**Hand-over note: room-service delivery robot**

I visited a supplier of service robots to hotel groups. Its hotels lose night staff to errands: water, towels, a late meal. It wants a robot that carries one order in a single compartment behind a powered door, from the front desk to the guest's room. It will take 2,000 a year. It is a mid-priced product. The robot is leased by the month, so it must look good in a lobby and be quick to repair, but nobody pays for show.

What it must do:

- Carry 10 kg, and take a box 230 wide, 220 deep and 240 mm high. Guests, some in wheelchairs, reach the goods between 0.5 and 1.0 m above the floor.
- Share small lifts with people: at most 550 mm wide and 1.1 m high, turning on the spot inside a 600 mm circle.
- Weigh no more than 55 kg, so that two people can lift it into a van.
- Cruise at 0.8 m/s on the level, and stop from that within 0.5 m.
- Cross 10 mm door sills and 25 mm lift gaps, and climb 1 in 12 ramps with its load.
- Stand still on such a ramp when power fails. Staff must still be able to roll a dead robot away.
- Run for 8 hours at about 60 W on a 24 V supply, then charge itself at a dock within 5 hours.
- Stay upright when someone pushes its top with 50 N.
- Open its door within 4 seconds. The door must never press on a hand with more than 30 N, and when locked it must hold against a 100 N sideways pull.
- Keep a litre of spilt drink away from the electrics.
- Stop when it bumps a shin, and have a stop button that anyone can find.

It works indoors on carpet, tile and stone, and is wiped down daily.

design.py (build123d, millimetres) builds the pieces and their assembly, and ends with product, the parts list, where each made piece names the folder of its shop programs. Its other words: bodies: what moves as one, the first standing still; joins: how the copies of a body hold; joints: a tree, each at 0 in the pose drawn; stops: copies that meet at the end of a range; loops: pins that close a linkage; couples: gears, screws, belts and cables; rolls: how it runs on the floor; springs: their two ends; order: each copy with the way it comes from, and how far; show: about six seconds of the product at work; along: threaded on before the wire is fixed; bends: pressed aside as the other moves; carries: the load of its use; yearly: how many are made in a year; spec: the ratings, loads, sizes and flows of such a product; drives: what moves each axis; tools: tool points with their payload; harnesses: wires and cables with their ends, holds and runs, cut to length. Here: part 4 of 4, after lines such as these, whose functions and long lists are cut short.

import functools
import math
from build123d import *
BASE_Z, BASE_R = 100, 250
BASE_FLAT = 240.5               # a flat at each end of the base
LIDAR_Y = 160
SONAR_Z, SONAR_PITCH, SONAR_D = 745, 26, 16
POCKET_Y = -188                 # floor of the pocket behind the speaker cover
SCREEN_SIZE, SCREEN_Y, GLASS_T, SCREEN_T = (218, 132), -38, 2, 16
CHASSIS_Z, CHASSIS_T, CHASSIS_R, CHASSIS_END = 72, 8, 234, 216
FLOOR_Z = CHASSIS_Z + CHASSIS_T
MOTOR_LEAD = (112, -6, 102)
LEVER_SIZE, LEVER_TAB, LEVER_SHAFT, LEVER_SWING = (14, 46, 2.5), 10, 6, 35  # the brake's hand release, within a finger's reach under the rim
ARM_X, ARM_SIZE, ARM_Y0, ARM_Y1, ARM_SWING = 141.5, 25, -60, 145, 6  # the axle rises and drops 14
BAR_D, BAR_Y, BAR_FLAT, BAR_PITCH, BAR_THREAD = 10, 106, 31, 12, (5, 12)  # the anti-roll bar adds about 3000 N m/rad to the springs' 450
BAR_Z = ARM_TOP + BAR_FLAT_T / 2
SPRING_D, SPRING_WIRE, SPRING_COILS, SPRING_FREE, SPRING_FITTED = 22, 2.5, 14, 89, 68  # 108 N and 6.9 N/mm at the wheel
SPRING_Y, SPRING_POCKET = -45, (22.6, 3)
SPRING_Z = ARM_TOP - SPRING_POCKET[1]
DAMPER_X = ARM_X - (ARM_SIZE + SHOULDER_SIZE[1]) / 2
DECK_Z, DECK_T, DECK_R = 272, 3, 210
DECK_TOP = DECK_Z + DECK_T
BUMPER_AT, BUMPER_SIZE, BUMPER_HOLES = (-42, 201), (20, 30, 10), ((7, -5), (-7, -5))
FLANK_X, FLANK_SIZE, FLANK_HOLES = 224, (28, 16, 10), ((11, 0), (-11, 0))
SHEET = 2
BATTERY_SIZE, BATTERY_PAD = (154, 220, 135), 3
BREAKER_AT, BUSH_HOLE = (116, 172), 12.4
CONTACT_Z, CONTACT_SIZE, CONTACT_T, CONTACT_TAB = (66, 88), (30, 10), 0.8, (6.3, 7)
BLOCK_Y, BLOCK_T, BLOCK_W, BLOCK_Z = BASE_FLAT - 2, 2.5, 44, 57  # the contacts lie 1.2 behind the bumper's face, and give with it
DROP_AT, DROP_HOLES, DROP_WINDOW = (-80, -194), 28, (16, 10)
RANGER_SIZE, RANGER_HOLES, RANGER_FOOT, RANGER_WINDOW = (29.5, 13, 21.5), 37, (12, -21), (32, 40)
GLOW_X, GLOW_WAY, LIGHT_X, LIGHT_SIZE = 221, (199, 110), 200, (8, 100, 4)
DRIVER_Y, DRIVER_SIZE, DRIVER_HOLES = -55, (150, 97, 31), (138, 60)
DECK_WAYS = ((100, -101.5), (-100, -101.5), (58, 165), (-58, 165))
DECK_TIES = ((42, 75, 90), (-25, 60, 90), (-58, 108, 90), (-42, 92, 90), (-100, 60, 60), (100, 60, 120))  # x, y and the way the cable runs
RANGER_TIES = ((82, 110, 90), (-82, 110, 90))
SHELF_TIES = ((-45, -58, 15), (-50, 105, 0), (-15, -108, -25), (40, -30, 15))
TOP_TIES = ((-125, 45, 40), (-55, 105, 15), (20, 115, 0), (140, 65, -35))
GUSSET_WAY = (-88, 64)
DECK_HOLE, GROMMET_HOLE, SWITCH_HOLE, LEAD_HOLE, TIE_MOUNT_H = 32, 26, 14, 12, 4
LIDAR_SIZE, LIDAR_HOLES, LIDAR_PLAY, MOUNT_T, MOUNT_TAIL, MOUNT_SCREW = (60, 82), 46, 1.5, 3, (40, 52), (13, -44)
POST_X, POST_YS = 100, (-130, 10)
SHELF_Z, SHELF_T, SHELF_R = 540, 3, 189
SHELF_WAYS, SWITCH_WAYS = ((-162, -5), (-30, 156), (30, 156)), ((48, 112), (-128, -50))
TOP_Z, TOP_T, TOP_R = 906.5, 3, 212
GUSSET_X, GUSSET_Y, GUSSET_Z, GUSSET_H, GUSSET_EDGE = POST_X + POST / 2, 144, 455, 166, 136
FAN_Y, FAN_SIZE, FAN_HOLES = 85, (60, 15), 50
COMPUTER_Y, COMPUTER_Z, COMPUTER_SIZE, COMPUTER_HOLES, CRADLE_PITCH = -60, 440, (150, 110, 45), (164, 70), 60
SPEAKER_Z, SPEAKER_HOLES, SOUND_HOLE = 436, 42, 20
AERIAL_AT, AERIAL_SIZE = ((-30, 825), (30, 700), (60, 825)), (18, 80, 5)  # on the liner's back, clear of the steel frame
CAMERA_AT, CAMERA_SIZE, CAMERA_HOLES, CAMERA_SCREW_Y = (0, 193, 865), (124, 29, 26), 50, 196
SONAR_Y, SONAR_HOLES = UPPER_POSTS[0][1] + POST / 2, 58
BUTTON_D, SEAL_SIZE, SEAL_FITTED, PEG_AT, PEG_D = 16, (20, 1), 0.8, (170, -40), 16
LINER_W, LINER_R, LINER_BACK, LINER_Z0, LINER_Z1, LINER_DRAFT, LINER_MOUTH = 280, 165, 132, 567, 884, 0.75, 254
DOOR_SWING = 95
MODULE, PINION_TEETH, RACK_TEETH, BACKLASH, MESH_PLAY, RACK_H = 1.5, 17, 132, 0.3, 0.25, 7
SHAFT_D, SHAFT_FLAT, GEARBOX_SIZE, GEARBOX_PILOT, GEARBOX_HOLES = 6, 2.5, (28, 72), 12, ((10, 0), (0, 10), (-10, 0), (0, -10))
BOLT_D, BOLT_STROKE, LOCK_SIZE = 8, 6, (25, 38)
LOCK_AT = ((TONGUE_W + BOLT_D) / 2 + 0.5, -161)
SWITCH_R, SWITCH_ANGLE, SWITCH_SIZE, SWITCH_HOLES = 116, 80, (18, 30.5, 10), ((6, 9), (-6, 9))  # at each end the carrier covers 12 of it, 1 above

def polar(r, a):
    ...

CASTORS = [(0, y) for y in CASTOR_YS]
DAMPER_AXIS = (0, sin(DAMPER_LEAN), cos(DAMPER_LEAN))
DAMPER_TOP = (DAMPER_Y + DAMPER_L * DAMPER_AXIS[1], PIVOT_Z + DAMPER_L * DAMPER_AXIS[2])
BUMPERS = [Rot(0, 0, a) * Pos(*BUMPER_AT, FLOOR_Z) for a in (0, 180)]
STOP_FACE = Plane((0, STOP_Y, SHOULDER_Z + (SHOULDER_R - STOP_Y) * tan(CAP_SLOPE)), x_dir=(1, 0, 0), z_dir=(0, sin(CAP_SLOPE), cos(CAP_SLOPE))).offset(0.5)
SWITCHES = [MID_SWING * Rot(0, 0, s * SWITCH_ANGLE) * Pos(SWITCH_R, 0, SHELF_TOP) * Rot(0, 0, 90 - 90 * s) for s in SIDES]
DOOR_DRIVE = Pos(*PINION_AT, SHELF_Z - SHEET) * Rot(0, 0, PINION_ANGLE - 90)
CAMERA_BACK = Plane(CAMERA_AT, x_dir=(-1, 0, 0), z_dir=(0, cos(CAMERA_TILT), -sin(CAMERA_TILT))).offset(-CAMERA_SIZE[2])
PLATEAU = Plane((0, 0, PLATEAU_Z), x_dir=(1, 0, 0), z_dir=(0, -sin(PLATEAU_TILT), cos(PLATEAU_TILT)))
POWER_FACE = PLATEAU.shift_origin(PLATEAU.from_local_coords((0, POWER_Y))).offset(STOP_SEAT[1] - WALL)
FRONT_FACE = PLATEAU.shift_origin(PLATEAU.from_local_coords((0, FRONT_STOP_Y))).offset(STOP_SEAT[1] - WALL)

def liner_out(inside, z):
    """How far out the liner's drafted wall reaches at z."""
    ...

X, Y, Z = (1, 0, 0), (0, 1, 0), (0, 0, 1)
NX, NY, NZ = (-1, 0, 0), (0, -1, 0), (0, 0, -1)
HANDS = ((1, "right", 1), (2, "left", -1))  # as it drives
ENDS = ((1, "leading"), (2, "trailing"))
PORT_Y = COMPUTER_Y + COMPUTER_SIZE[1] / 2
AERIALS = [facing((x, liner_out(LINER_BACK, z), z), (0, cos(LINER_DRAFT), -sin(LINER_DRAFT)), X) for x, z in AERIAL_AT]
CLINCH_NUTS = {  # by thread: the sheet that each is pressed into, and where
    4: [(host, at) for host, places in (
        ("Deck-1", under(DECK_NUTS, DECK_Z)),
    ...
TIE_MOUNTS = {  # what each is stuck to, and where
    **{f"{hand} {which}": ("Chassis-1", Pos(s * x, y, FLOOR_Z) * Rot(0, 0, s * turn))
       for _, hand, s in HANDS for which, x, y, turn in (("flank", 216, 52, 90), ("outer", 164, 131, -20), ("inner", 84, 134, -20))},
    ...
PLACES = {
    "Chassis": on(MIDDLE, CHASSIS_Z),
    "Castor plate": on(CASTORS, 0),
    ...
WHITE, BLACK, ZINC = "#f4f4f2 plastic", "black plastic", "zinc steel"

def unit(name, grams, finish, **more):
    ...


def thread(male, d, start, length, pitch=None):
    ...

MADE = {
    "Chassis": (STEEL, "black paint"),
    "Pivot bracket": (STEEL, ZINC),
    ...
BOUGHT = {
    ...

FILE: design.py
    "Stop button": unit("emergency stop button 16 mm, latching, 2 NC, 24 V 3 A, IP65", 22, "#d02020 plastic", threads=[thread(True, BUTTON_D, (0, 0, 0), -10, 1)]),
    "Push button": unit("push button 16 mm, 1 NO, 24 V 1 A, IP67", 14, WHITE, threads=[thread(True, BUTTON_D, (0, 0, 0), -10, 1)]),
    "Button nut": unit("panel nut M16x1", 3, ZINC, threads=[thread(False, BUTTON_D, (0, 0, 0), 3, 1)]),
    "Button seal": unit("flat seal 16 x 20 x 1, EPDM", 0.2, "grey rubber", material="rubber"),
    "Cap washer": {"bought": "NYLON M4"},
    "Cap screw": {"bought": "ISO7380 M4x10"},
    "Peg grommet": unit("grommet 20 x 3", 2, "black rubber", material="rubber"),
    "Switch grommet": unit("grommet 14 x 3", 1, "black rubber", material="rubber"),
    "Clinch nut": {"bought": "CLINCH M4"},
    "Small clinch nut": {"bought": "CLINCH M3"},
    "Slot washer": {"bought": "ISO7089 M4"},
    "Tie mount": unit("self-adhesive cable tie mount 13 x 13", 0.3, WHITE, material="PA6"),
}


# ================================================================ bodies, joints and joins
def every(*names):
    return [f"{name}-{k + 1}" for name in names for k in range(len(PLACES[name]))]


def some(name, first, last):
    return [f"{name}-{k}" for k in range(first, last + 1)]


def spot(copy):
    name, _, k = copy.rpartition("-")
    return tuple(PLACES[name][int(k) - 1].position)


CLINCHED = [(copy, *nut) for copy, nut in zip(every("Clinch nut", "Small clinch nut"), CLINCH_NUTS[4] + CLINCH_NUTS[3])]
BODIES, JOINTS = {"frame": ["Chassis-1"]}, []


def hinge(name, base, copies, axis, at=None, **more):
    """A body of these copies that turns on base, about the origin of the first unless at is given."""
    BODIES[name] = copies
    JOINTS.append({"name": name, "type": "hinge", "on": base, "moves": name, "at": at or spot(copies[0]), "axis": axis, **more})


def slide(name, base, copies, axis, **more):
    BODIES[name] = copies
    JOINTS.append({"name": name, "type": "slide", "on": base, "moves": name, "at": spot(copies[0]), "axis": axis, **more})


# On a level floor the arms stand at 0; they drop only where the floor does.
for k, hand, s in HANDS:
    ones = [f"{name}-{k}" for name in ("Swing arm", "Hub motor stator", "Hub motor brake", "Axle clamp", "Clamp plate")]
    screws = [f"{name}-{n}" for name in ("Clamp screw", "Bar screw") for n in (k, k + 2)] + [f"Damper screw-{k + 2}"]
    pairs = [c for name in ("Pivot bush", "Hub motor bearing") for c in some(name, 2 * k - 1, 2 * k)]
    hinge(f"{hand} suspension", "frame", ones + screws + pairs, NX, range=[-ARM_SWING, ARM_SWING])
    hinge(f"{hand} wheel", f"{hand} suspension", [f"Hub motor rotor-{k}", f"Tyre-{k}"], NX)
    hinge(f"{hand} brake release", f"{hand} suspension", [f"Hub motor lever-{k}"], NX, range=[0, LEVER_SWING],
          holds_by=[f"Hub motor lever-{k}", f"Hub motor stator-{k}"])
    hinge(f"{hand} damper", "frame", [f"Damper tube-{k}"], NX, (s * DAMPER_X, *DAMPER_TOP))
    slide(f"{hand} damper rod", f"{hand} damper", [f"Damper rod-{k}"], DAMPER_AXIS)
for k, end in ENDS:
    hinge(f"{end} swivel", "frame", [f"Castor fork-{k}"], Z, (*CASTORS[k - 1], 64))
    hinge(f"{end} castor wheel", f"{end} swivel", [f"Castor wheel-{k}"], NX)
DOOR_COPIES = every("Lower carrier", "Upper carrier", "Door", "Door screw", "Door rack", "Rack screw", "Roller stud")
slide("door lock", "frame", ["Lock bolt-1"], NZ, range=[0, BOLT_STROKE])
hinge("door", "frame", DOOR_COPIES + [c for c, host, _ in CLINCHED if host in DOOR_COPIES], Z, range=[0, DOOR_SWING], after={"door lock": BOLT_STROKE})
hinge("door pinion", "frame", ["Gearmotor shaft-1", "Door pinion-1"], Z)
for k in range(1, 5):
    hinge(f"anti-tip roller {k}", "frame", [f"Anti tip wheel-{k}"], NX)
    hinge(f"door roller {k}", "door", [f"Roller tyre-{k}"], Z)

JOINS = [
    *[[c, host, "press"] for c, host, _ in CLINCHED],
    *[[f"Pivot bush-{k}", f"Swing arm-{(k + 1) // 2}", "press"] for k in range(1, 5)],
    *[[f"Rise pad-{k}", f"Spring seat-{k}", "glue"] for k in (1, 2)],
    *[[c, "Chassis-1", "glue"] for c in every("Drop pad", "Floor light")],
    *[[c, "Chassis-1", "press"] for c in every("Dowel")],
    *[[c, "Battery tray-1", "press"] for c in some("Standoff", 1, 10)],
    *[[c, "Gusset-2", "press"] for c in some("Standoff", 11, 14)],
    *[[c, "Rear shell-1", "press"] for c in some("Shell insert", 1, 4)],
    *[[c, "Front shell-1", "press"] for c in some("Shell insert", 5, 6)],
    *[[c, "Soffit-1", "press"] for c in every("Soffit standoff")],
    *[[c, "Liner-1", "glue"] for c in every("Aerial", "Sill brush")],
    *[[c, "Contact block-1", "glue"] for c in every("Charging contact")],
    *[[c, "Top plate-1", "glue"] for c in every("Shoulder light")],
    *[[c, "Front shell-1", "glue"] for c in every("Door surround", "Side panel")],
    *[[c, "Top cap-1", "glue"] for c in every("Shoulder lens", "Touchscreen")],
    *[[c, "Speaker cover-1", "glue"] for c in every("Magnet")],
    *[[f"Magnet-{k}", f"Front shell screw-{k}", "magnet"] for k in range(1, 5)],
    *[[c, host, "glue"] for c, (host, _) in zip(every("Tie mount"), TIE_MOUNTS.values())],
    ["Battery pad-1", "Battery strap-1", "glue"], ["Door pinion-1", "Gearmotor shaft-1", "glue"], ["Mat-1", "Liner-1", "rests"],
    ["Liner roof-1", "Liner-1", "glue"], ["Camera window-1", "Rear shell-1", "glue"], ["Contact block-1", "Lower rim-1", "glue"],
]


# ================================================================ order of assembly
def put(what, way=Z, travel=40):
    """A step: all copies of a piece, one copy, a group or a list of copies."""
    copies = what if isinstance(what, list) else every(what) if what in PLACES else [what]
    return {"put": copies, "from": way, "travel": travel}


def group(name, steps, way, travel):
    return [{"group": name, "steps": steps}, put(f"@{name}", way, travel)]


def with_nuts(sheet):
    """The steps that lay a sheet down and press its clinch nuts in."""
    return [put(sheet), *[put(c, tuple(at.z_axis.direction), 12) for c, host, at in CLINCHED if host == sheet]]


def mounts_on(*hosts):
    return [c for c, (host, _) in zip(every("Tie mount"), TIE_MOUNTS.values()) if host in hosts]


def arm_steps(k, hand, _):
    return group(f"{hand} arm", [put(f"Swing arm-{k}"), put(f"Pivot bush-{2 * k - 1}", X), put(f"Pivot bush-{2 * k}", NX)], NZ, 40)


def wheel_steps(k, hand, s):
    motor = [f"Hub motor {name}-{k}" for name in ("stator", "brake", "rotor", "lever")] + some("Hub motor bearing", 2 * k - 1, 2 * k) + [f"Tyre-{k}"]
    return [
        put(f"Pivot pin-{k}", (s, 0, 0), 100), put(f"Pivot clip-{k}", NZ, 25), put(f"Spring-{k}", Z, 80),
        *group(f"{hand} tower", [put(f"Spring tower-{k}"), put(f"Spring seat-{k}", NZ, 110), put(f"Seat screw-{k}"), put(f"Rise pad-{k}", NZ, 60)], Z, 120),
        put([f"Tower screw-{k}", f"Tower screw-{k + 2}"], Z, 120),
        put(f"Axle clamp-{k}", Z, 100), put(motor, Z, 180), put(f"Clamp plate-{k}", Z, 100), put([f"Clamp screw-{k}", f"Clamp screw-{k + 2}"], Z, 130),
        put([f"Damper tube-{k}", f"Damper rod-{k}"], DAMPER_AXIS, 140), put(f"Damper screw-{k}", (s, 0, 0)), put(f"Damper screw-{k + 2}", (-s, 0, 0))]


def ranger_steps(k):
    ahead = tuple(PLACES["Floor ranger"][k - 1].z_axis.direction)
    return group(f"ranger {k}", [*with_nuts(f"Ranger bracket-{k}"), put(f"Floor ranger-{k}", ahead), put(some("Ranger screw", 2 * k - 1, 2 * k), ahead)], Z, 40)


ORDER = [
    put("Chassis"), put("Dowel", NZ), put("Breaker"), put("Breaker nut", NZ),
    *[put([f"Castor plate-{k}", f"Castor fork-{k}", f"Castor wheel-{k}"], NZ) for k in (1, 2)],
    *[put([f"Anti tip fork-{k}", f"Anti tip wheel-{k}"], NZ, 80) for k in range(1, 5)],
    put("Castor screw", NZ, 80), put("Floor light", NZ, 80), put("Rim mount", NZ, 80), put("Pivot bracket", NZ, 80), put("Pivot bracket screw", NZ, 80),
    put("Drop pad"), put("Damper bracket"), put("Damper bracket screw", Z, 80),
    *group("arms", [put("Anti roll bar"), *[step for hand in HANDS for step in arm_steps(*hand)], put("Bar screw")], NZ, 80),
    *[step for hand in HANDS for step in wheel_steps(*hand)],
    put("Drop sensor"), put("Drop sensor screw"), put(every("Bumper switch", "Flank switch")), put("Bumper switch screw"),
    put(mounts_on("Chassis-1"), Z, 120), *[put(mounts_on(f"Damper bracket-{k}"), (-s, 0, 0), 12) for k, _, s in HANDS],
    *group("tray", [put("Battery tray"), put(some("Standoff", 1, 10), NY), put(["Power board-1", "Base board-1"], Y),
                    put(some("Board screw", 1, 10), Y)], Z, 120),
    put("Tray screw", Z, 200), put("Battery", Z, 200),
    *group("strap", [put("Battery strap"), put("Battery pad", NZ, 170)], Z, 200), put("Strap screw", Z, 200),
    put(mounts_on("Battery tray-1")), put(mounts_on("Battery strap-1"), X, 12), put("Pillar", Z, 200), put("Pillar screw", NZ, 90),
    *group("deck", [*with_nuts("Deck-1"), put("Deck grommet"), put("Motor driver"), put("Driver screw"),
                    put("Hood spacer"), put("Lower post"), put(some("Post screw", 1, 4), NZ), put(mounts_on("Lower post-1", "Lower post-2"), Y)], Z, 60),
    put("Deck screw"), put("Ring half-1", NY, 260), put("Ring half-2", Y, 260), put("Ring screw"), put("Lidar tray", Z, 260),
    *group("hood", [put("Lidar hood"), *ranger_steps(1), *ranger_steps(2), put(some("Ranger screw", 5, 8), NZ)], Z, 260), put("Hood screw", Z, 60),
    put(some("Slot nut", 1, 4), Z, 180), put(some("Slot nut", 5, 8)),
    *group("fan gusset", [*with_nuts("Gusset-1"), put("Fan", X), put("Fan screw", X)], X, 160),
    *group("board gusset", [*with_nuts("Gusset-2"), put(some("Standoff", 11, 14), X), put("Gusset grommet", NX), put(mounts_on("Gusset-2"), NX)], NX, 160),
    *[put(some(name, k, k + 1) + some(name, k + 4, k + 5), way) for k, way in ((1, X), (3, NX)) for name in ("Slot washer", "Slot screw")],
    *group("computer", [*with_nuts("Computer tray-1"), put("Computer"), put("Computer screw", Z, 60)], Z, 120),
    put(["Cradle screw-1", "Cradle screw-3"], X), put(["Cradle screw-2", "Cradle screw-4"], NX),
    put("Door board", NX), put(some("Board screw", 11, 14), NX),
    *group("speaker", [*with_nuts("Speaker bracket-1"), put("Speaker", Y, 60), put("Speaker screw", Y, 60)], NY, 120), put("Bracket screw", NY),
    *group("shelf", [*with_nuts("Shelf-1"), put(every("Shelf grommet", "Switch grommet")),
                     *group("door drive", [put("Motor plate"), put(["Door gearmotor-1", "Gearmotor shaft-1"], NZ), put("Gearmotor screw"),
                                           put("Door pinion")], NZ, 40),
                     put("Plate screw", NZ), put(every("Door lock", "Lock bolt"), NZ), put("Lock nut"),
                     put("Door track-1"), put("Track screw"), put("Door buffer"), put("Door switch"), put("Switch screw"),
                     put("Upper post"), put(some("Post screw", 5, 8), NZ), put(some("Slot nut", 9, 10), Z, 180),
                     *group("sonar bar", with_nuts("Sonar bar-1"), Y, 40), put(some("Slot washer", 9, 10), Y), put(some("Slot screw", 9, 10), Y),
                     put("Sonar", Y), put("Sonar screw", Y, 60), put(mounts_on("Sonar bar-1"), Y)], Z, 60),
    put(some("Post screw", 9, 12)),
    *group("carrier", [*with_nuts("Lower carrier-1"), put("Door rack", NZ), put("Rack screw"),
                       *[put([f"Roller stud-{k}", f"Roller tyre-{k}"], NZ) for k in (1, 2)]], Z, 40),
    *group("liner", [put("Liner"), put("Sill brush", NY), put("Aerial", Y)], Z, 380),
    put("Sealing washer", Z, 380), put("Liner screw", Z, 380), put("Mat", Z, 380), put("Liner roof"),
    *group("door", [*with_nuts("Upper carrier-1"), *[put([f"Roller stud-{k}", f"Roller tyre-{k}"]) for k in (3, 4)], put("Door", NY, 60),
                    put(some("Door screw", 1, 2))], NY, 150),
    put(some("Door screw", 3, 4), NY),
    *group("top", [*with_nuts("Top plate-1"), put(every("Top grommet", "Peg grommet")), put("Door track-2", NZ), put("Upper track screw", NZ),
                   put("Shoulder light"), put("Cap spacer"),
                   *group("camera", [*with_nuts("Camera bracket-1"), put("Depth camera", tuple(CAMERA_BACK.z_dir)),
                                     put(some("Camera screw", 1, 2), tuple(-CAMERA_BACK.z_dir))], NZ, 40),
                   put(some("Camera screw", 3, 4))], Z, 80),
    put(some("Post screw", 13, 16)),
    {"group": "lidar", "steps": [put("Lidar mount"), put("Lidar"), put("Lidar screw", NZ)]},
    {"put": ["@lidar"], "path": [(0, 0, 85), (0, 130, 0)]}, put("Mount screw", Z, 90),
    *group("rear", [put("Rear shell"), put("Camera window", NY, 230), put(some("Shell insert", 1, 4), NY, 100)], Y, 260), put("Rear shell screw", NY, 100),
    *group("front", [put("Front shell"), put(some("Shell insert", 5, 6), Y, 130), put("Door surround", Y, 230), put("Side panel-1", NX), put("Side panel-2", X),
                     *group("soffit", [put("Soffit"), put("Soffit standoff", NZ)], Y, 250), put(some("Soffit screw", 1, 2), Y, 200)], NY, 320),
    put("Front shell screw", NY), put(some("Soffit screw", 3, 4)),
    *group("cover", [put("Speaker cover"), put("Magnet", Y)], NY, 60),
    *group("cap", [put("Top cap"), put("Shoulder lens", NZ), put("Touchscreen", tuple(PLATEAU.z_dir)),
                   *[put(copy, tuple(face.z_dir * way), 60) for k, button, face in ((1, "Stop button-1", STOP_FACE), (2, "Push button", POWER_FACE),
                                                                                             (3, "Stop button-2", FRONT_FACE))
                     for copy, way in ((f"Button seal-{k}", 1), (button, 1), (f"Button nut-{k}", -1))]], Z, 80),
    put("Cap washer"), put("Cap screw"),
    put("Skirt half-1", NY, 260), put("Skirt half-2", Y, 260),
    *group("rim", [put("Lower rim"), put("Contact block", NY), put("Charging contact", Y)], NZ, 110), put("Rim screw", NZ, 40),
]

# ================================================================ wiring
# Rails: 24 V from the pack, on AWG12 through the 20 A breaker, which isolates it for service. The dock charges it with 8 A through an ideal diode and a 10 A fuse.
# Drives: behind a 20 A fuse and two 30 A relays in series, the motor driver (12 A, 24 A for seconds) and, behind a 1.1 A fuse, the door's bridge and lock.
# The two stop buttons stand in series. Each of a button's two contacts breaks one relay's coil; the first also feeds the driver's precharge, the second the wheel brakes (0.5 A).
# The base board closes the relays once the driver is charged, and before each start tests from the volts between them that neither has welded.
# Logic: behind a 4 A fuse and the load switch, which the power button closes and the base board holds: computer (2 A fuse) and both converters, 2.5 A in all.
# 12 V behind a 2 A fuse: screen, lidar, fan, shoulder lights, door switches, 1.5 A. 5 V behind a 1 A fuse: base board; the door board makes its own.
# Without pack voltage, or with a stop button down, the lever on each hub lifts its brake; before each start the driver tries both brakes with torque.
# Hub motors and their encoders: motor driver, on CAN behind the base board, like the pack's gauge. Brakes: power board.
# Floor rangers, drop sensor, the four bumper switches, dock voltage and floor lights: base board.
# The robot backs at 0.2 m/s at most, from which it stops within the bumper's travel; it speeds up at 0.5 m/s2, and takes ramps at 0.6 m/s.
# The contacts' soldered lead is plugged into the power board while the lower rim lies on the floor round the wheels, before the skirts go on.
# Door motor, its encoder, switches and lock, sonar, buttons and shoulder lights: door board, on the second CAN port. Lidar, camera, screen, aerials and speaker: computer.
def header(board_name, ref):
    return {"board": f"{board_name} board-1", "ref": ref, "keyed": "labelled"}


def port(copy, by, at, out, row=X, **more):
    return {"on": copy, "by": by, "at": tuple(at), "out": tuple(out), "row": tuple(row), **more}


def computer(by, x, z, **more):
    return port("Computer-1", by, (x, PORT_Y, COMPUTER_Z + z), Y, keyed="labelled", **more)


def driver(by, x, y):
    return port("Motor driver-1", by, (x, DRIVER_Y + y, DECK_TOP + DRIVER_SIZE[2]), Z, keyed="labelled")


def screen(by, x):
    return port("Touchscreen-1", by, PLATEAU.from_local_coords((x, SCREEN_Y + SCREEN_SIZE[1] / 2 - 12, -10)), PLATEAU.y_dir)


def bumper(k):
    at = BUMPERS[k - 1] * Pos(0, -BUMPER_SIZE[1] / 2, BUMPER_SIZE[2] / 2)
    return port(f"Bumper switch-{k}", "lead", at.position, -at.y_axis.direction, pitch=2)


def flank(k):
    x, _, z = spot(f"Flank switch-{k}")
    return port(f"Flank switch-{k}", "lead", (x, FLANK_SIZE[0] / 2, z + FLANK_SIZE[2] / 2), Y, pitch=2)


def ranger(k):
    """The GP2Y0A02's socket: 1 output, 2 ground, 3 supply."""
    at = PLACES["Floor ranger"][k - 1] * Pos(0, RANGER_SIZE[1] / 2, 6)
    return port(f"Floor ranger-{k}", "JST PH 3", at.position, at.y_axis.direction, at.x_axis.direction, after="Hood screw-1")


def aerial(k):
    at = AERIALS[k - 1] * Pos(0, AERIAL_SIZE[1] / 2, AERIAL_SIZE[2] / 2)
    return port(f"Aerial-{k}", "mould", at.position, at.y_axis.direction)


def taped(x, z):
    """A strip of tape over a lead that runs down the liner's back."""
    return {"by": "tape", "on": "Liner-1", "at": (x, liner_out(LINER_BACK, z) + 1.6, z), "along": Z}


def tie(copy, dx, dy, z):
    """A cable tie on a post or pillar."""
    x, y, _ = spot(copy)
    return {"tie": copy, "at": (x + dx, y + dy, z), "along": Z}


def bridge(copy, place, z):
    """A cable tie through a pair of slots."""
    x, y, angle = place
    return {"tie": copy, "at": (x, y, z), "along": (*polar(1, angle), 0)}


def mount(name, d=2):
    """A cable tie on a stuck-on mount, round a bundle d across."""
    at = TIE_MOUNTS[name][1] * Pos(0, 0, TIE_MOUNT_H + d / 2 + 0.1)
    return {"tie": f"Tie mount-{list(TIE_MOUNTS).index(name) + 1}", "at": tuple(at.position), "along": tuple(at.x_axis.direction)}


FREE_LENGTHS = {  # from end to hold to end
    "Base link": [65], "Pack CAN": [95, 100], "Bumper": [65], "Floor ranger right": [100, 170, 115, 175], "Floor ranger left": [95, 185, 120, 175],
    "Brake right": [100, 80, 60], "Brake left": [100, 80, 60], "Hub motor right": [200, 115, 165], "Hub motor left": [200, 115, 165],
    "Drive supply": [145, 140], "Drive CAN": [300, 115], "Lidar supply": [140], "Computer supply": [105, 150, 135],
    "Base CAN": [105, 185, 135, 145], "Trunk": [90, 185, 90, 125], "Fan": [215, 100, 110], "Lidar data": [220],
    "Door CAN": [140, 75], "Speaker": [70], "Door motor": [110, 95, 170], "Door lock": [80, 185], "Door open switch": [155, 165, 75],
    "Door shut switch": [155], "Sonar": [140, 285, 75], "Camera": [400, 100], "Screen data": [325, 90, 310],
    "Aerial 1": [335, 130], "Aerial 2": [275, 52], "Aerial 3": [330, 130],
}


def link(name, after, first, last, way, wires=(), cable=None, cover=None):
    """A harness from one end to another; way lists its holds and the points between them."""
    holds, via, lengths = {}, ["a"], iter(FREE_LENGTHS[name])
    via.append(next(lengths))
    for item in way:
        if isinstance(item, dict):
            holds[f"t{len(holds) + 1}"] = item
            via += [f"t{len(holds)}", next(lengths)]
        else:
            via.append(item)
    return {"name": name, "after": after, "ends": {"a": first, "b": last}, "holds": holds,
            "runs": [{"via": [*via, "b"], **({"cover": cover} if cover else {})}],
            "wires": [[net, f"a.{i}", f"b.{j}", size, amps] for net, i, j, size, amps in wires], "cables": [{**cable, "from": "a", "to": "b"}] if cable else []}


def straight(size, *cores):
    """Wires pin to pin: net, colour, amps."""
    return [(net, k, k, f"{size} {colour}".strip(), amps) for k, (net, colour, amps) in enumerate(cores, 1)]


CAN = straight("AWG26", ("CANH", "yellow", 0.05), ("CANL", "green", 0.05), ("GND", "black", 0.05))
USB = {"kind": "USB cable", "d": 4, "amps": 0.7}
MOTOR_CABLE = {"kind": "3x1.0 + 7x0.25 screened robot cable", "d": 7,
               "cores": straight("", ("U", "yellow 1 mm2", 6), ("V", "green 1 mm2", 6), ("W", "blue 1 mm2", 6),
                                 *[(net, f"{colour} 0.25 mm2", 0.05) for net, colour in (
                   ("ENC_5V", "red"), ("ENC_0V", "black"), ("HALL_U", "brown"), ("HALL_V", "orange"), ("HALL_W", "violet"), ("A", "white"), ("B", "grey"))])}
SWITCH_LEADS = [at * Pos(0, SWITCH_SIZE[1] / 2, 4) * Rot(-90, 0, 0) for at in SWITCHES]
ENCODER_PLUG = DOOR_DRIVE * Rot(0, 0, 45) * Pos(0, GEARBOX_SIZE[0] / 2, 5 - GEARBOX_SIZE[1]) * Rot(-90, 0, 0)

HARNESSES = [
    {"name": "Battery", "after": "Pillar screw-1",
     "ends": {"pack": port("Battery-1", "XT60", (BATTERY_SIZE[0] / 2, 90, 150), X, Z), "board": header("Power", "J1"),
              "breaker": port("Breaker-1", "spade 6.3", (*BREAKER_AT, FLOOR_Z + 41), Z, pitch=18)},
     "holds": {"t": tie("Pillar-1", 12.8, 3, 180), "y": {"at": (120, 158, 210), "along": Z}},
     "runs": [["pack", 110, (124, 125, 140), "t"], ["t", 32, "y"], ["y", 135, (114, 186, 222), "breaker"], ["y", 100, (92, 182, 236), "board"]],
     "wires": [["PACK", "pack.2", "breaker.1", "AWG12 silicone red", 15], ["BAT", "breaker.2", "board.2", "AWG12 silicone red", 15],
               ["GND", "pack.1", "board.1", "AWG12 silicone black", 15]]},
    {"name": "Charging", "after": "Pillar screw-1",
     "ends": {"board": header("Power", "J3"),
              **{end: port(f"Charging contact-{k}", "solder", (s * (CONTACT_SIZE[0] / 2 - CONTACT_T), BLOCK_Y - CONTACT_TAB[1] + 2, CONTACT_Z[k - 1]), (-s, 0, 0), Z)
                 for k, end, s in ((1, "minus", -1), (2, "plus", 1))}},
     "holds": {"y": {"at": (6, 200, 105), "along": (0, -1, 1)}},
     "runs": [["minus", 70, (-3, 230, 80), "y"], ["plus", 52, "y"], ["y", 150, (28, 178, 172), "board"]],
     "wires": [["CHARGE", "plus.1", "board.1", "AWG16 silicone red", 8], ["GND", "minus.1", "board.2", "AWG16 silicone black", 8]]},
    link("Base link", "Pillar screw-1", header("Power", "J6"), header("Base", "J1"), [(-6, 155, 168)],
         straight("AWG26", ("+5V", "red", 0.6), ("GND", "black", 0.6), *[(net, colour, 0.01) for net, colour in (
             ("HOLD", "white"), ("RELAY_A", "yellow"), ("RELAY_B", "orange"), ("BRAKE_OFF", "violet"), ("DOCK", "green"), ("MID_V", "blue"), ("DRIVE_V", "grey"))])),
    link("Pack CAN", "Pillar screw-1", port("Battery-1", "JST PH 4", (-BATTERY_SIZE[0] / 2, 90, 190), NX, Z), header("Base", "J9"),
         [(-108, 112, 195), tie("Pillar-2", 0, -9.5, 160), (-80, 150, 122)], CAN, cover="twisted"),
    link("Bumper", "Pillar screw-1", bumper(1), header("Base", "J10"), [(-40, 160, 98)],
         straight("AWG26", ("BUMP1", "white", 0.01), ("GND", "black", 0.01))),
    {"name": "Tail", "after": "Pillar screw-1",
     "ends": {"board": header("Base", "J6"), "drop": port("Drop sensor-1", "JST PH 3", (*DROP_AT, FLOOR_Z + 10), Z), "bumper": bumper(2)},
     "holds": {"t0": mount("drop"), "t1": mount("tail", 3), "t2": mount("tray trailing", 3), "t3": mount("strap", 3), "t4": mount("tray leading", 3)},
     "runs": [["drop", 85, (-60, -182, 108), "t0", 90, "t1"], ["bumper", 45, "t1"],
              ["t1", 85, (84, -120, 104), "t2", 95, "t3", 95, "t4", 140, (97, 114, 112), (72, 148, 130), "board"]],
     "wires": [[net, f"board.{pin}", end, f"AWG26 {colour}", 0.02] for pin, (net, end, colour) in enumerate((
         ("+5V", "drop.1", "red"), ("DROP3", "drop.2", "yellow"), ("GND", "drop.3", "black"), ("BUMP2", "bumper.1", "white"), ("GND", "bumper.2", "black")), 1)]},
    *[{"name": f"Flank {hand}", "after": "Pillar screw-1",
       "ends": {"board": header("Base", f"J{k + 6}"), "switch": flank(k),
                "light": port(f"Floor light-{k}", "lead", (s * GLOW_X, LIGHT_SIZE[1] / 2, CHASSIS_Z - 2), Y, pitch=2)},
       "holds": {which: mount(f"{hand} {which}", 3) for which in ("flank", "outer", "inner")},
       "runs": [{"via": via, "cover": "sleeve"} for via in (
           ["light", 120, (s * 210, 90, 66), (s * GLOW_WAY[0], GLOW_WAY[1], FLOOR_Z - 3), "outer"], ["switch", 41, "flank", 110, (s * 205, 100, 88), "outer"],
           ["outer", 85, "inner", 90, (s * 56, 158, 102), "board"])],
       "wires": [[net, f"board.{pin}", end, f"AWG26 {colour}", amps] for pin, (net, end, colour, amps) in enumerate((
           ("+5V", "light.1", "red", 0.2), ("LIGHT_N", "light.2", "blue", 0.2), (f"BUMP{k + 2}", "switch.1", "white", 0.01), ("GND", "switch.2", "black", 0.01)), 1)]}
      for k, hand, s in HANDS],
    *[link(f"Brake {hand}", "Pillar screw-1", port(f"Hub motor stator-{k}", "lead", (s * MOTOR_LEAD[0], -MOTOR_LEAD[1], MOTOR_LEAD[2]), Y, pitch=2),
           header("Power", f"J{k + 8}"),
           [(s * 106, 45, 112), mount(f"{hand} brake", 3), tie(f"Pillar-{k}", -s * 9.8, 0, 140)],
           straight("AWG24 flex", ("BRAKE", "red", 0.25), ("GND", "black", 0.25)), cover="sleeve")
      for k, hand, s in HANDS],
    *[link(f"Floor ranger {hand}", "Deck screw-1", header("Base", f"J{k + 3}"), ranger(k),
           [tie(f"Pillar-{k}", -s * 9.5, 0, 212), (s * 64, 170, DECK_Z), bridge("Deck-1", RANGER_TIES[k - 1], DECK_TOP + 1.5), tie(f"Lower post-{k + 2}", 0, 11.5, 320),
            (s * 88, 75, 392)],
           [("+5V", 1, 3, "AWG26 red", 0.04), (f"DROP{k}", 2, 1, "AWG26 yellow", 0.01), ("GND", 3, 2, "AWG26 black", 0.04)], cover="sleeve")
      for k, hand, s in HANDS],
    *[link(f"Hub motor {hand}", "Deck screw-1", port(f"Hub motor stator-{k}", "mould", (s * MOTOR_LEAD[0], *MOTOR_LEAD[1:]), NY),
           driver("Mini-Fit 2x5", s * 32, 5),
           [(s * 108, -100, 118), tie(f"Pillar-{k + 2}", 0, 11.7, 200), (s * POST_X, DECK_WAYS[0][1] - 9, DECK_Z), mount(f"{hand} post", 7), (s * 66, -84, 368)], cable=MOTOR_CABLE)
      for k, hand, s in HANDS],
    link("Drive supply", "Deck screw-1", header("Power", "J2"), driver("XT60", 30, 38),
         [(54, 168, 270), (50, 150, 290), bridge("Deck-1", DECK_TIES[0], DECK_TOP + 4.8), (35, 15, 340)],
         straight("AWG12 silicone", ("GND", "black", 12), ("DRIVE", "red", 12))),
    link("Drive CAN", "Deck screw-1", header("Base", "J3"), driver("JST PH 4", -30, 38),
         [(10, 170, 200), (-52, 168, 272), bridge("Deck-1", DECK_TIES[1], DECK_TOP + 1.5), (-30, 10, 325)], CAN, cover="twisted"),
    link("Lidar supply", "Deck screw-1", header("Power", "J5"),
         port("Lidar-1", "JST PH 2", (-MOUNT_SCREW[0], LIDAR_Y - LIDAR_SIZE[0] / 2, DECK_TOP + 30), NY, after="Mount screw-1"), [(-58, 158, 272), (-42, 120, 300)],
         straight("AWG24", ("+12V", "brown", 0.35), ("GND", "blue", 0.35))),
    link("Computer supply", "Deck screw-1", header("Power", "J4"), computer("pluggable 3.81 2", -62, 11, after="Bracket screw-1"),
         [(-53, 160, 272), bridge("Deck-1", DECK_TIES[2], DECK_TOP + 1.5), tie("Lower post-4", 5, 11.7, 360), (-70, 42, 435)],
         straight("AWG22", ("PC_24V", "orange", 0.85), ("GND", "black", 0.85))),
    link("Base CAN", "Deck screw-1", header("Base", "J2"), computer("JST PH 4", -40, 11, after="Bracket screw-1"),
         [(-62, 158, 160), tie("Pillar-2", 6.6, 6.6, 198), (-58, 172, 272), bridge("Deck-1", DECK_TIES[3], DECK_TOP + 1.5), tie("Lower post-4", 11.2, 6, 350),
          (-48, 30, 435)], CAN, cover="twisted"),
    link("Trunk", "Deck screw-1", header("Power", "J7"), header("Door", "J1"),
         [(-72, 160, 196), tie("Pillar-2", 8.2, 8.2, 228), (-64, 165, 275),
          bridge("Deck-1", DECK_TIES[4], DECK_TOP + 3.6), tie("Lower post-4", -13.6, 0, 335), (-150, -20, 395)],
         straight("AWG24", ("DOOR_24V", "orange", 0.8), ("+12V", "yellow", 0.5), ("+12V", "yellow", 0.5), ("GND", "black", 0.9), ("GND", "black", 0.9),
                  ("LOOP", "red", 0.6), ("STOP_A", "violet", 0.1), ("STOP_B", "blue", 0.55), ("POWER", "white", 0.01)), cover="braid"),
    link("Fan", "Deck screw-1", header("Power", "J8"), port("Fan-1", "lead", (GUSSET_X + 10, FAN_Y - 18, GUSSET_Z - FAN_SIZE[0] / 2), NZ, pitch=2,
                                                            after="Bracket screw-1"),
         [(62, 162, 272), bridge("Deck-1", DECK_TIES[5], DECK_TOP + 1.5), tie("Lower post-3", 11.5, 0, 345), (120, 45, 385)],
         straight("AWG26", ("+12V", "red", 0.1), ("GND", "black", 0.1))),
    link("Lidar data", "Mount screw-1", port("Lidar-1", "mould", (0, LIDAR_Y - LIDAR_SIZE[0] / 2, DECK_TOP + 20), NY), computer("RJ45", 10, 12),
         [(4, 85, 340), (8, 65, 425)],
         cable={"kind": "Cat6 cable", "d": 5, "amps": 0.1}),
    link("Door CAN", "Bracket screw-1", computer("JST PH 4", -62, 29), header("Door", "J2"),
         [(-75, 45, 462), (-GUSSET_X, FAN_Y - 18, 443), mount("gusset 1"), (-145, 5, 435)], CAN, cover="twisted"),
    link("Speaker", "Bracket screw-1", port("Computer-1", "JST PH 2", (45, PORT_Y - COMPUTER_SIZE[1], COMPUTER_Z + 15), NY),
         port("Speaker-1", "solder", (18, POCKET_Y + 24, SPEAKER_Z), X, Z, pitch=5), [(45, -150, 445)],
         straight("AWG24", ("SPK_P", "red", 0.5), ("SPK_N", "black", 0.5)), cover="twisted"),
    link("Door motor", "Post screw-9", port("Door gearmotor-1", "JST PH 6", ENCODER_PLUG.position, ENCODER_PLUG.z_axis.direction,
                                            ENCODER_PLUG.x_axis.direction), header("Door", "J3"),
         [(84, -22, 505), *[bridge("Shelf-1", SHELF_TIES[k], SHELF_Z - 2) for k in (3, 0)], (-GUSSET_X, GUSSET_WAY[0], GUSSET_Z + GUSSET_WAY[1]), (-150, -95, 498)],
         straight("AWG26", ("MOTOR_A", "red", 0.5), ("MOTOR_B", "white", 0.5), ("+5V", "blue", 0.02), ("GND", "black", 0.02), ("ENC_A", "yellow", 0.01),
                  ("ENC_B", "green", 0.01))),
    link("Door lock", "Post screw-9", port("Door lock-1", "lead", (LOCK_AT[0] - LOCK_SIZE[0] / 2, LOCK_AT[1], SHELF_Z - 15), NX, Y, pitch=2), header("Door", "J8"),
         [bridge("Shelf-1", SHELF_TIES[2], SHELF_Z - 1.5), (-GUSSET_X, GUSSET_WAY[0] - 4, GUSSET_Z + GUSSET_WAY[1] + 3), (-145, -100, 505)],
         straight("AWG26", ("DOOR_24V", "red", 0.3), ("LOCK_N", "black", 0.3)), cover="sleeve"),
    *[link(f"Aerial {k}", "Liner screw-1", computer("SMA", 20 + 16 * k, 30), aerial(k),
           [(16 + 7 * k, 125, 482), (18 + 6 * k, SHELF_WAYS[2][1], SHELF_Z), taped(x, min(z - 90, 660))], cable={"kind": "coax", "d": 2.8, "amps": 0.01})
      for k, (x, z) in enumerate(AERIAL_AT, 1)],
    *[link(f"Door {net.lower()} switch", "Post screw-9", port(f"Door switch-{k}", "lead", at.position, at.z_axis.direction, at.x_axis.direction, pitch=1.5),
           header("Door", ref), way,
           straight("AWG26", ("+12V", "brown", 0.02), (net, "black", 0.01), ("GND", "blue", 0.02)), cover="sleeve")
      for k, at, net, ref, way in (
          (1, SWITCH_LEADS[0], "OPEN", "J5", [(*SWITCH_WAYS[0], SHELF_Z), bridge("Shelf-1", SHELF_TIES[1], SHELF_Z - 2), (-GUSSET_X, FAN_Y - 5, 460),
                                              mount("gusset 2", 2.6), (-145, 5, 454)]),
          (2, SWITCH_LEADS[1], "SHUT", "J4", [(-100, -65, 550), (*SWITCH_WAYS[1], SHELF_Z), (-148, -68, 505)]))],
    link("Sonar", "Post screw-9", port("Sonar-1", "JST PH 4", (0, SONAR_Y + 14, SONAR_Z - 11), NZ), header("Door", "J6"),
         [tie("Upper post-2", 11.8, 0, 630), (-36, 152, SHELF_Z), (-GUSSET_X, FAN_Y, 474), mount("gusset 3", 2.9), (-145, 5, 473)],
         straight("AWG26", ("+5V", "red", 0.02), ("TRIG", "white", 0.01), ("ECHO", "yellow", 0.01), ("GND", "black", 0.02)), cover="sleeve"),
    link("Camera", "Post screw-13", computer("USB-A", -10, 29),
         port("Depth camera-1", "USB-C", CAMERA_BACK.from_local_coords((40, -CAMERA_SIZE[1] / 2, 15)), -CAMERA_BACK.y_dir),
         [(-20, 125, 482), (-24, 156, SHELF_Z), mount("bar 1", 4)], cable=USB),
    link("Screen data", "Post screw-13", computer("USB-A", -34, 29), screen("USB-C", -84),
         [(-32, 130, 482), (-31, 161, SHELF_Z), tie("Upper post-2", 6, 12.1, 660), mount("bar 2", 4), (-56, 152, TOP_Z), (-74, 105, 945)], cable=USB),

    {"name": "Head", "after": "Post screw-13",
     "ends": {"board": header("Door", "J7"), "screen": screen("JST XH 2", 84),
              "stop": port("Stop button-1", "JST XH 4", STOP_FACE.from_local_coords((0.5 - BUTTON_D / 2, 0, -21)), NX, STOP_FACE.y_dir, keyed="labelled"),
              "front": port("Stop button-2", "JST XH 4", FRONT_FACE.from_local_coords((BUTTON_D / 2 - 0.5, 0, -21)), X, FRONT_FACE.y_dir, keyed="labelled"),
              "power": port("Push button-1", "JST PH 2", POWER_FACE.offset(SEAL_FITTED - 24).origin, -POWER_FACE.z_dir),
              **{hand: port(f"Shoulder light-{k}", "lead", (s * (LIGHT_X - LIGHT_SIZE[0] / 2), 42, TOP_Z + TOP_T + 2), (-s, 0, 0), Y, pitch=2)
                 for k, hand, s in HANDS}},
     "holds": {**{name: tie("Upper post-3", 0, -13.5, z) for name, z in (("low", 595), ("middle", 715), ("high", 835))},
               **{f"t{k}": bridge("Top plate-1", place, TOP_Z + TOP_T + 3) for k, place in enumerate(TOP_TIES, 1)}},
     "runs": [{"via": ["board", 145, (-160, -10, 530), "low", 125, "middle", 125, "high", 160, (-170, 0, 912), "t1"], "cover": "braid"},
              ["t1", 115, (-135, 75, 916), "left"], ["t1", 100, "t2"],
              ["t2", 95, (-38, 130, 922), "stop"], ["t2", 80, "t3"], ["t3", 110, (36, 95, 920), "power"],
              ["t3", 155, (74, 86, 935), "screen"],
              ["t3", 140, (85, 92, 913), "t4"], ["t4", 65, "right"],
              ["t4", 280, (150, 5, 914), (115, -80, 916), "front"]],
     "wires": [[net, f"board.{pin}", end, f"AWG24 {colour}", amps] for pin, (net, end, colour, amps) in enumerate((
         ("+12V", "screen.1", "yellow", 0.7), ("GND", "screen.2", "black", 0.7),
         ("LOOP", "front.1", "red", 0.1), ("STOP_A", "stop.2", "violet", 0.1), ("LOOP", "front.3", "red", 0.55), ("STOP_B", "stop.4", "green", 0.55),
         ("POWER", "power.1", "white", 0.01), ("GND", "power.2", "black", 0.01),
         ("+12V", "right.1", "yellow", 0.1), ("LIGHT_N", "right.2", "blue", 0.1), ("+12V", "left.1", "yellow", 0.1), ("LIGHT_N", "left.2", "blue", 0.1)), 1)]
     + [["LINK_A", "front.2", "stop.1", "AWG24 orange", 0.1], ["LINK_B", "front.4", "stop.3", "AWG24 brown", 0.55]]},
]

product = {
    "name": "Hotel delivery robot",
    "yearly": 2000,
    "pieces": {**{name: {"folder": name.lower().replace(" ", "_"), "material": material, "finish": finish}
                  for name, (material, finish) in MADE.items()}, **BOUGHT},
    "bodies": BODIES,
    "joins": JOINS,
    "joints": JOINTS,
    "stops": [{"joint": "door", "at": DOOR_SWING, "between": ["Roller tyre-1", "Door buffer-1"]},
              {"joint": "door", "at": 0, "between": ["Roller tyre-2", "Door buffer-2"]},
              *[{"joint": "door lock", "at": at, "between": ["Lock bolt-1", "Door lock-1"]} for at in (0, BOLT_STROKE)],
              *[{"joint": f"{hand} suspension", "at": at, "between": [f"{piece}-{k}", f"{pad}-{k}"]}
                for k, hand, _ in HANDS for at, piece, pad in ((ARM_SWING, "Swing arm", "Rise pad"), (-ARM_SWING, "Clamp plate", "Drop pad"))]],
    "loops": [{"between": [f"{hand} damper rod", f"{hand} suspension"], "at": spot(f"Damper rod-{k}"), "axis": X} for k, hand, _ in HANDS],
    "couples": [{"follows": "door pinion", "drive": "door", "ratio": -RACK_TEETH / PINION_TEETH, "between": ["Door pinion-1", "Door rack-1"]}],
    "springs": [*[{"copy": f"Spring-{k}", "from": [f"{hand} suspension", spot(f"Spring-{k}")], "to": ["frame", (s * ARM_X, SPRING_Y, SPRING_Z + SPRING_FITTED)]}
                  for k, hand, s in HANDS],
                {"copy": "Anti roll bar-1", "from": ["right suspension", (ARM_X, BAR_Y, BAR_Z)], "to": ["left suspension", (-ARM_X, BAR_Y, BAR_Z)]}],
    "bends": [["Sill brush-1", "Lower carrier-1"], ["Sill brush-1", "Door-1"]],
    "rolls": {"along": Y, "wheels": [[f"{hand} wheel", f"Tyre-{k}"] for k, hand, _ in HANDS] + [[f"{end} castor wheel", f"Castor wheel-{k}"]
                                                                                                for k, end in ENDS]},
    "drives": [*[{"joint": f"{hand} wheel", "by": [f"Hub motor stator-{k}", f"Hub motor rotor-{k}"], "rated": 6, "peak": 12, "speed": 1040, "brake": True}
                 for k, hand, _ in HANDS],
               {"joint": "door lock", "by": ["Door lock-1", "Lock bolt-1"], "rated": 5, "peak": 8, "speed": 100},
               {"joint": "door", "by": ["Door gearmotor-1", "Gearmotor shaft-1"], "rated": 2, "peak": 4, "speed": 40}],
    "tools": [{"on": "Mat-1", "at": (0, 0, LINER_Z0 + SHEET), "payload_kg": 10}],
    "carries": [{"on": ["Mat-1"], "newtons": 100}],
    "harnesses": HARNESSES,
    "order": ORDER,
    "show": [{"light": True, "seconds": 0.3}, *[{"move": {f"{hand} suspension": rise for _, hand, _ in HANDS}, "seconds": 0.2} for rise in (ARM_SWING / 2, 0)],
             {"move": {"roll": -400}, "seconds": 1.5}, {"move": {"door lock": BOLT_STROKE}, "seconds": 0.2},
             {"move": {"door": DOOR_SWING}, "seconds": 2.4}, {"move": {"door": 0}, "seconds": 2.4}, {"move": {"door lock": 0}, "seconds": 0.2},
             {"move": {"roll": 0}, "seconds": 1.5}],
    "spec": {"size": [2 * BASE_R, 2 * BASE_FLAT, 978], "grams": 48000, "volts": 24, "watts": 60, "run_hours": 8,
             "loads": [{"joint": "door", "newton_metres": 20}]},  # a hand that drags the shut door sideways with 100 N
}
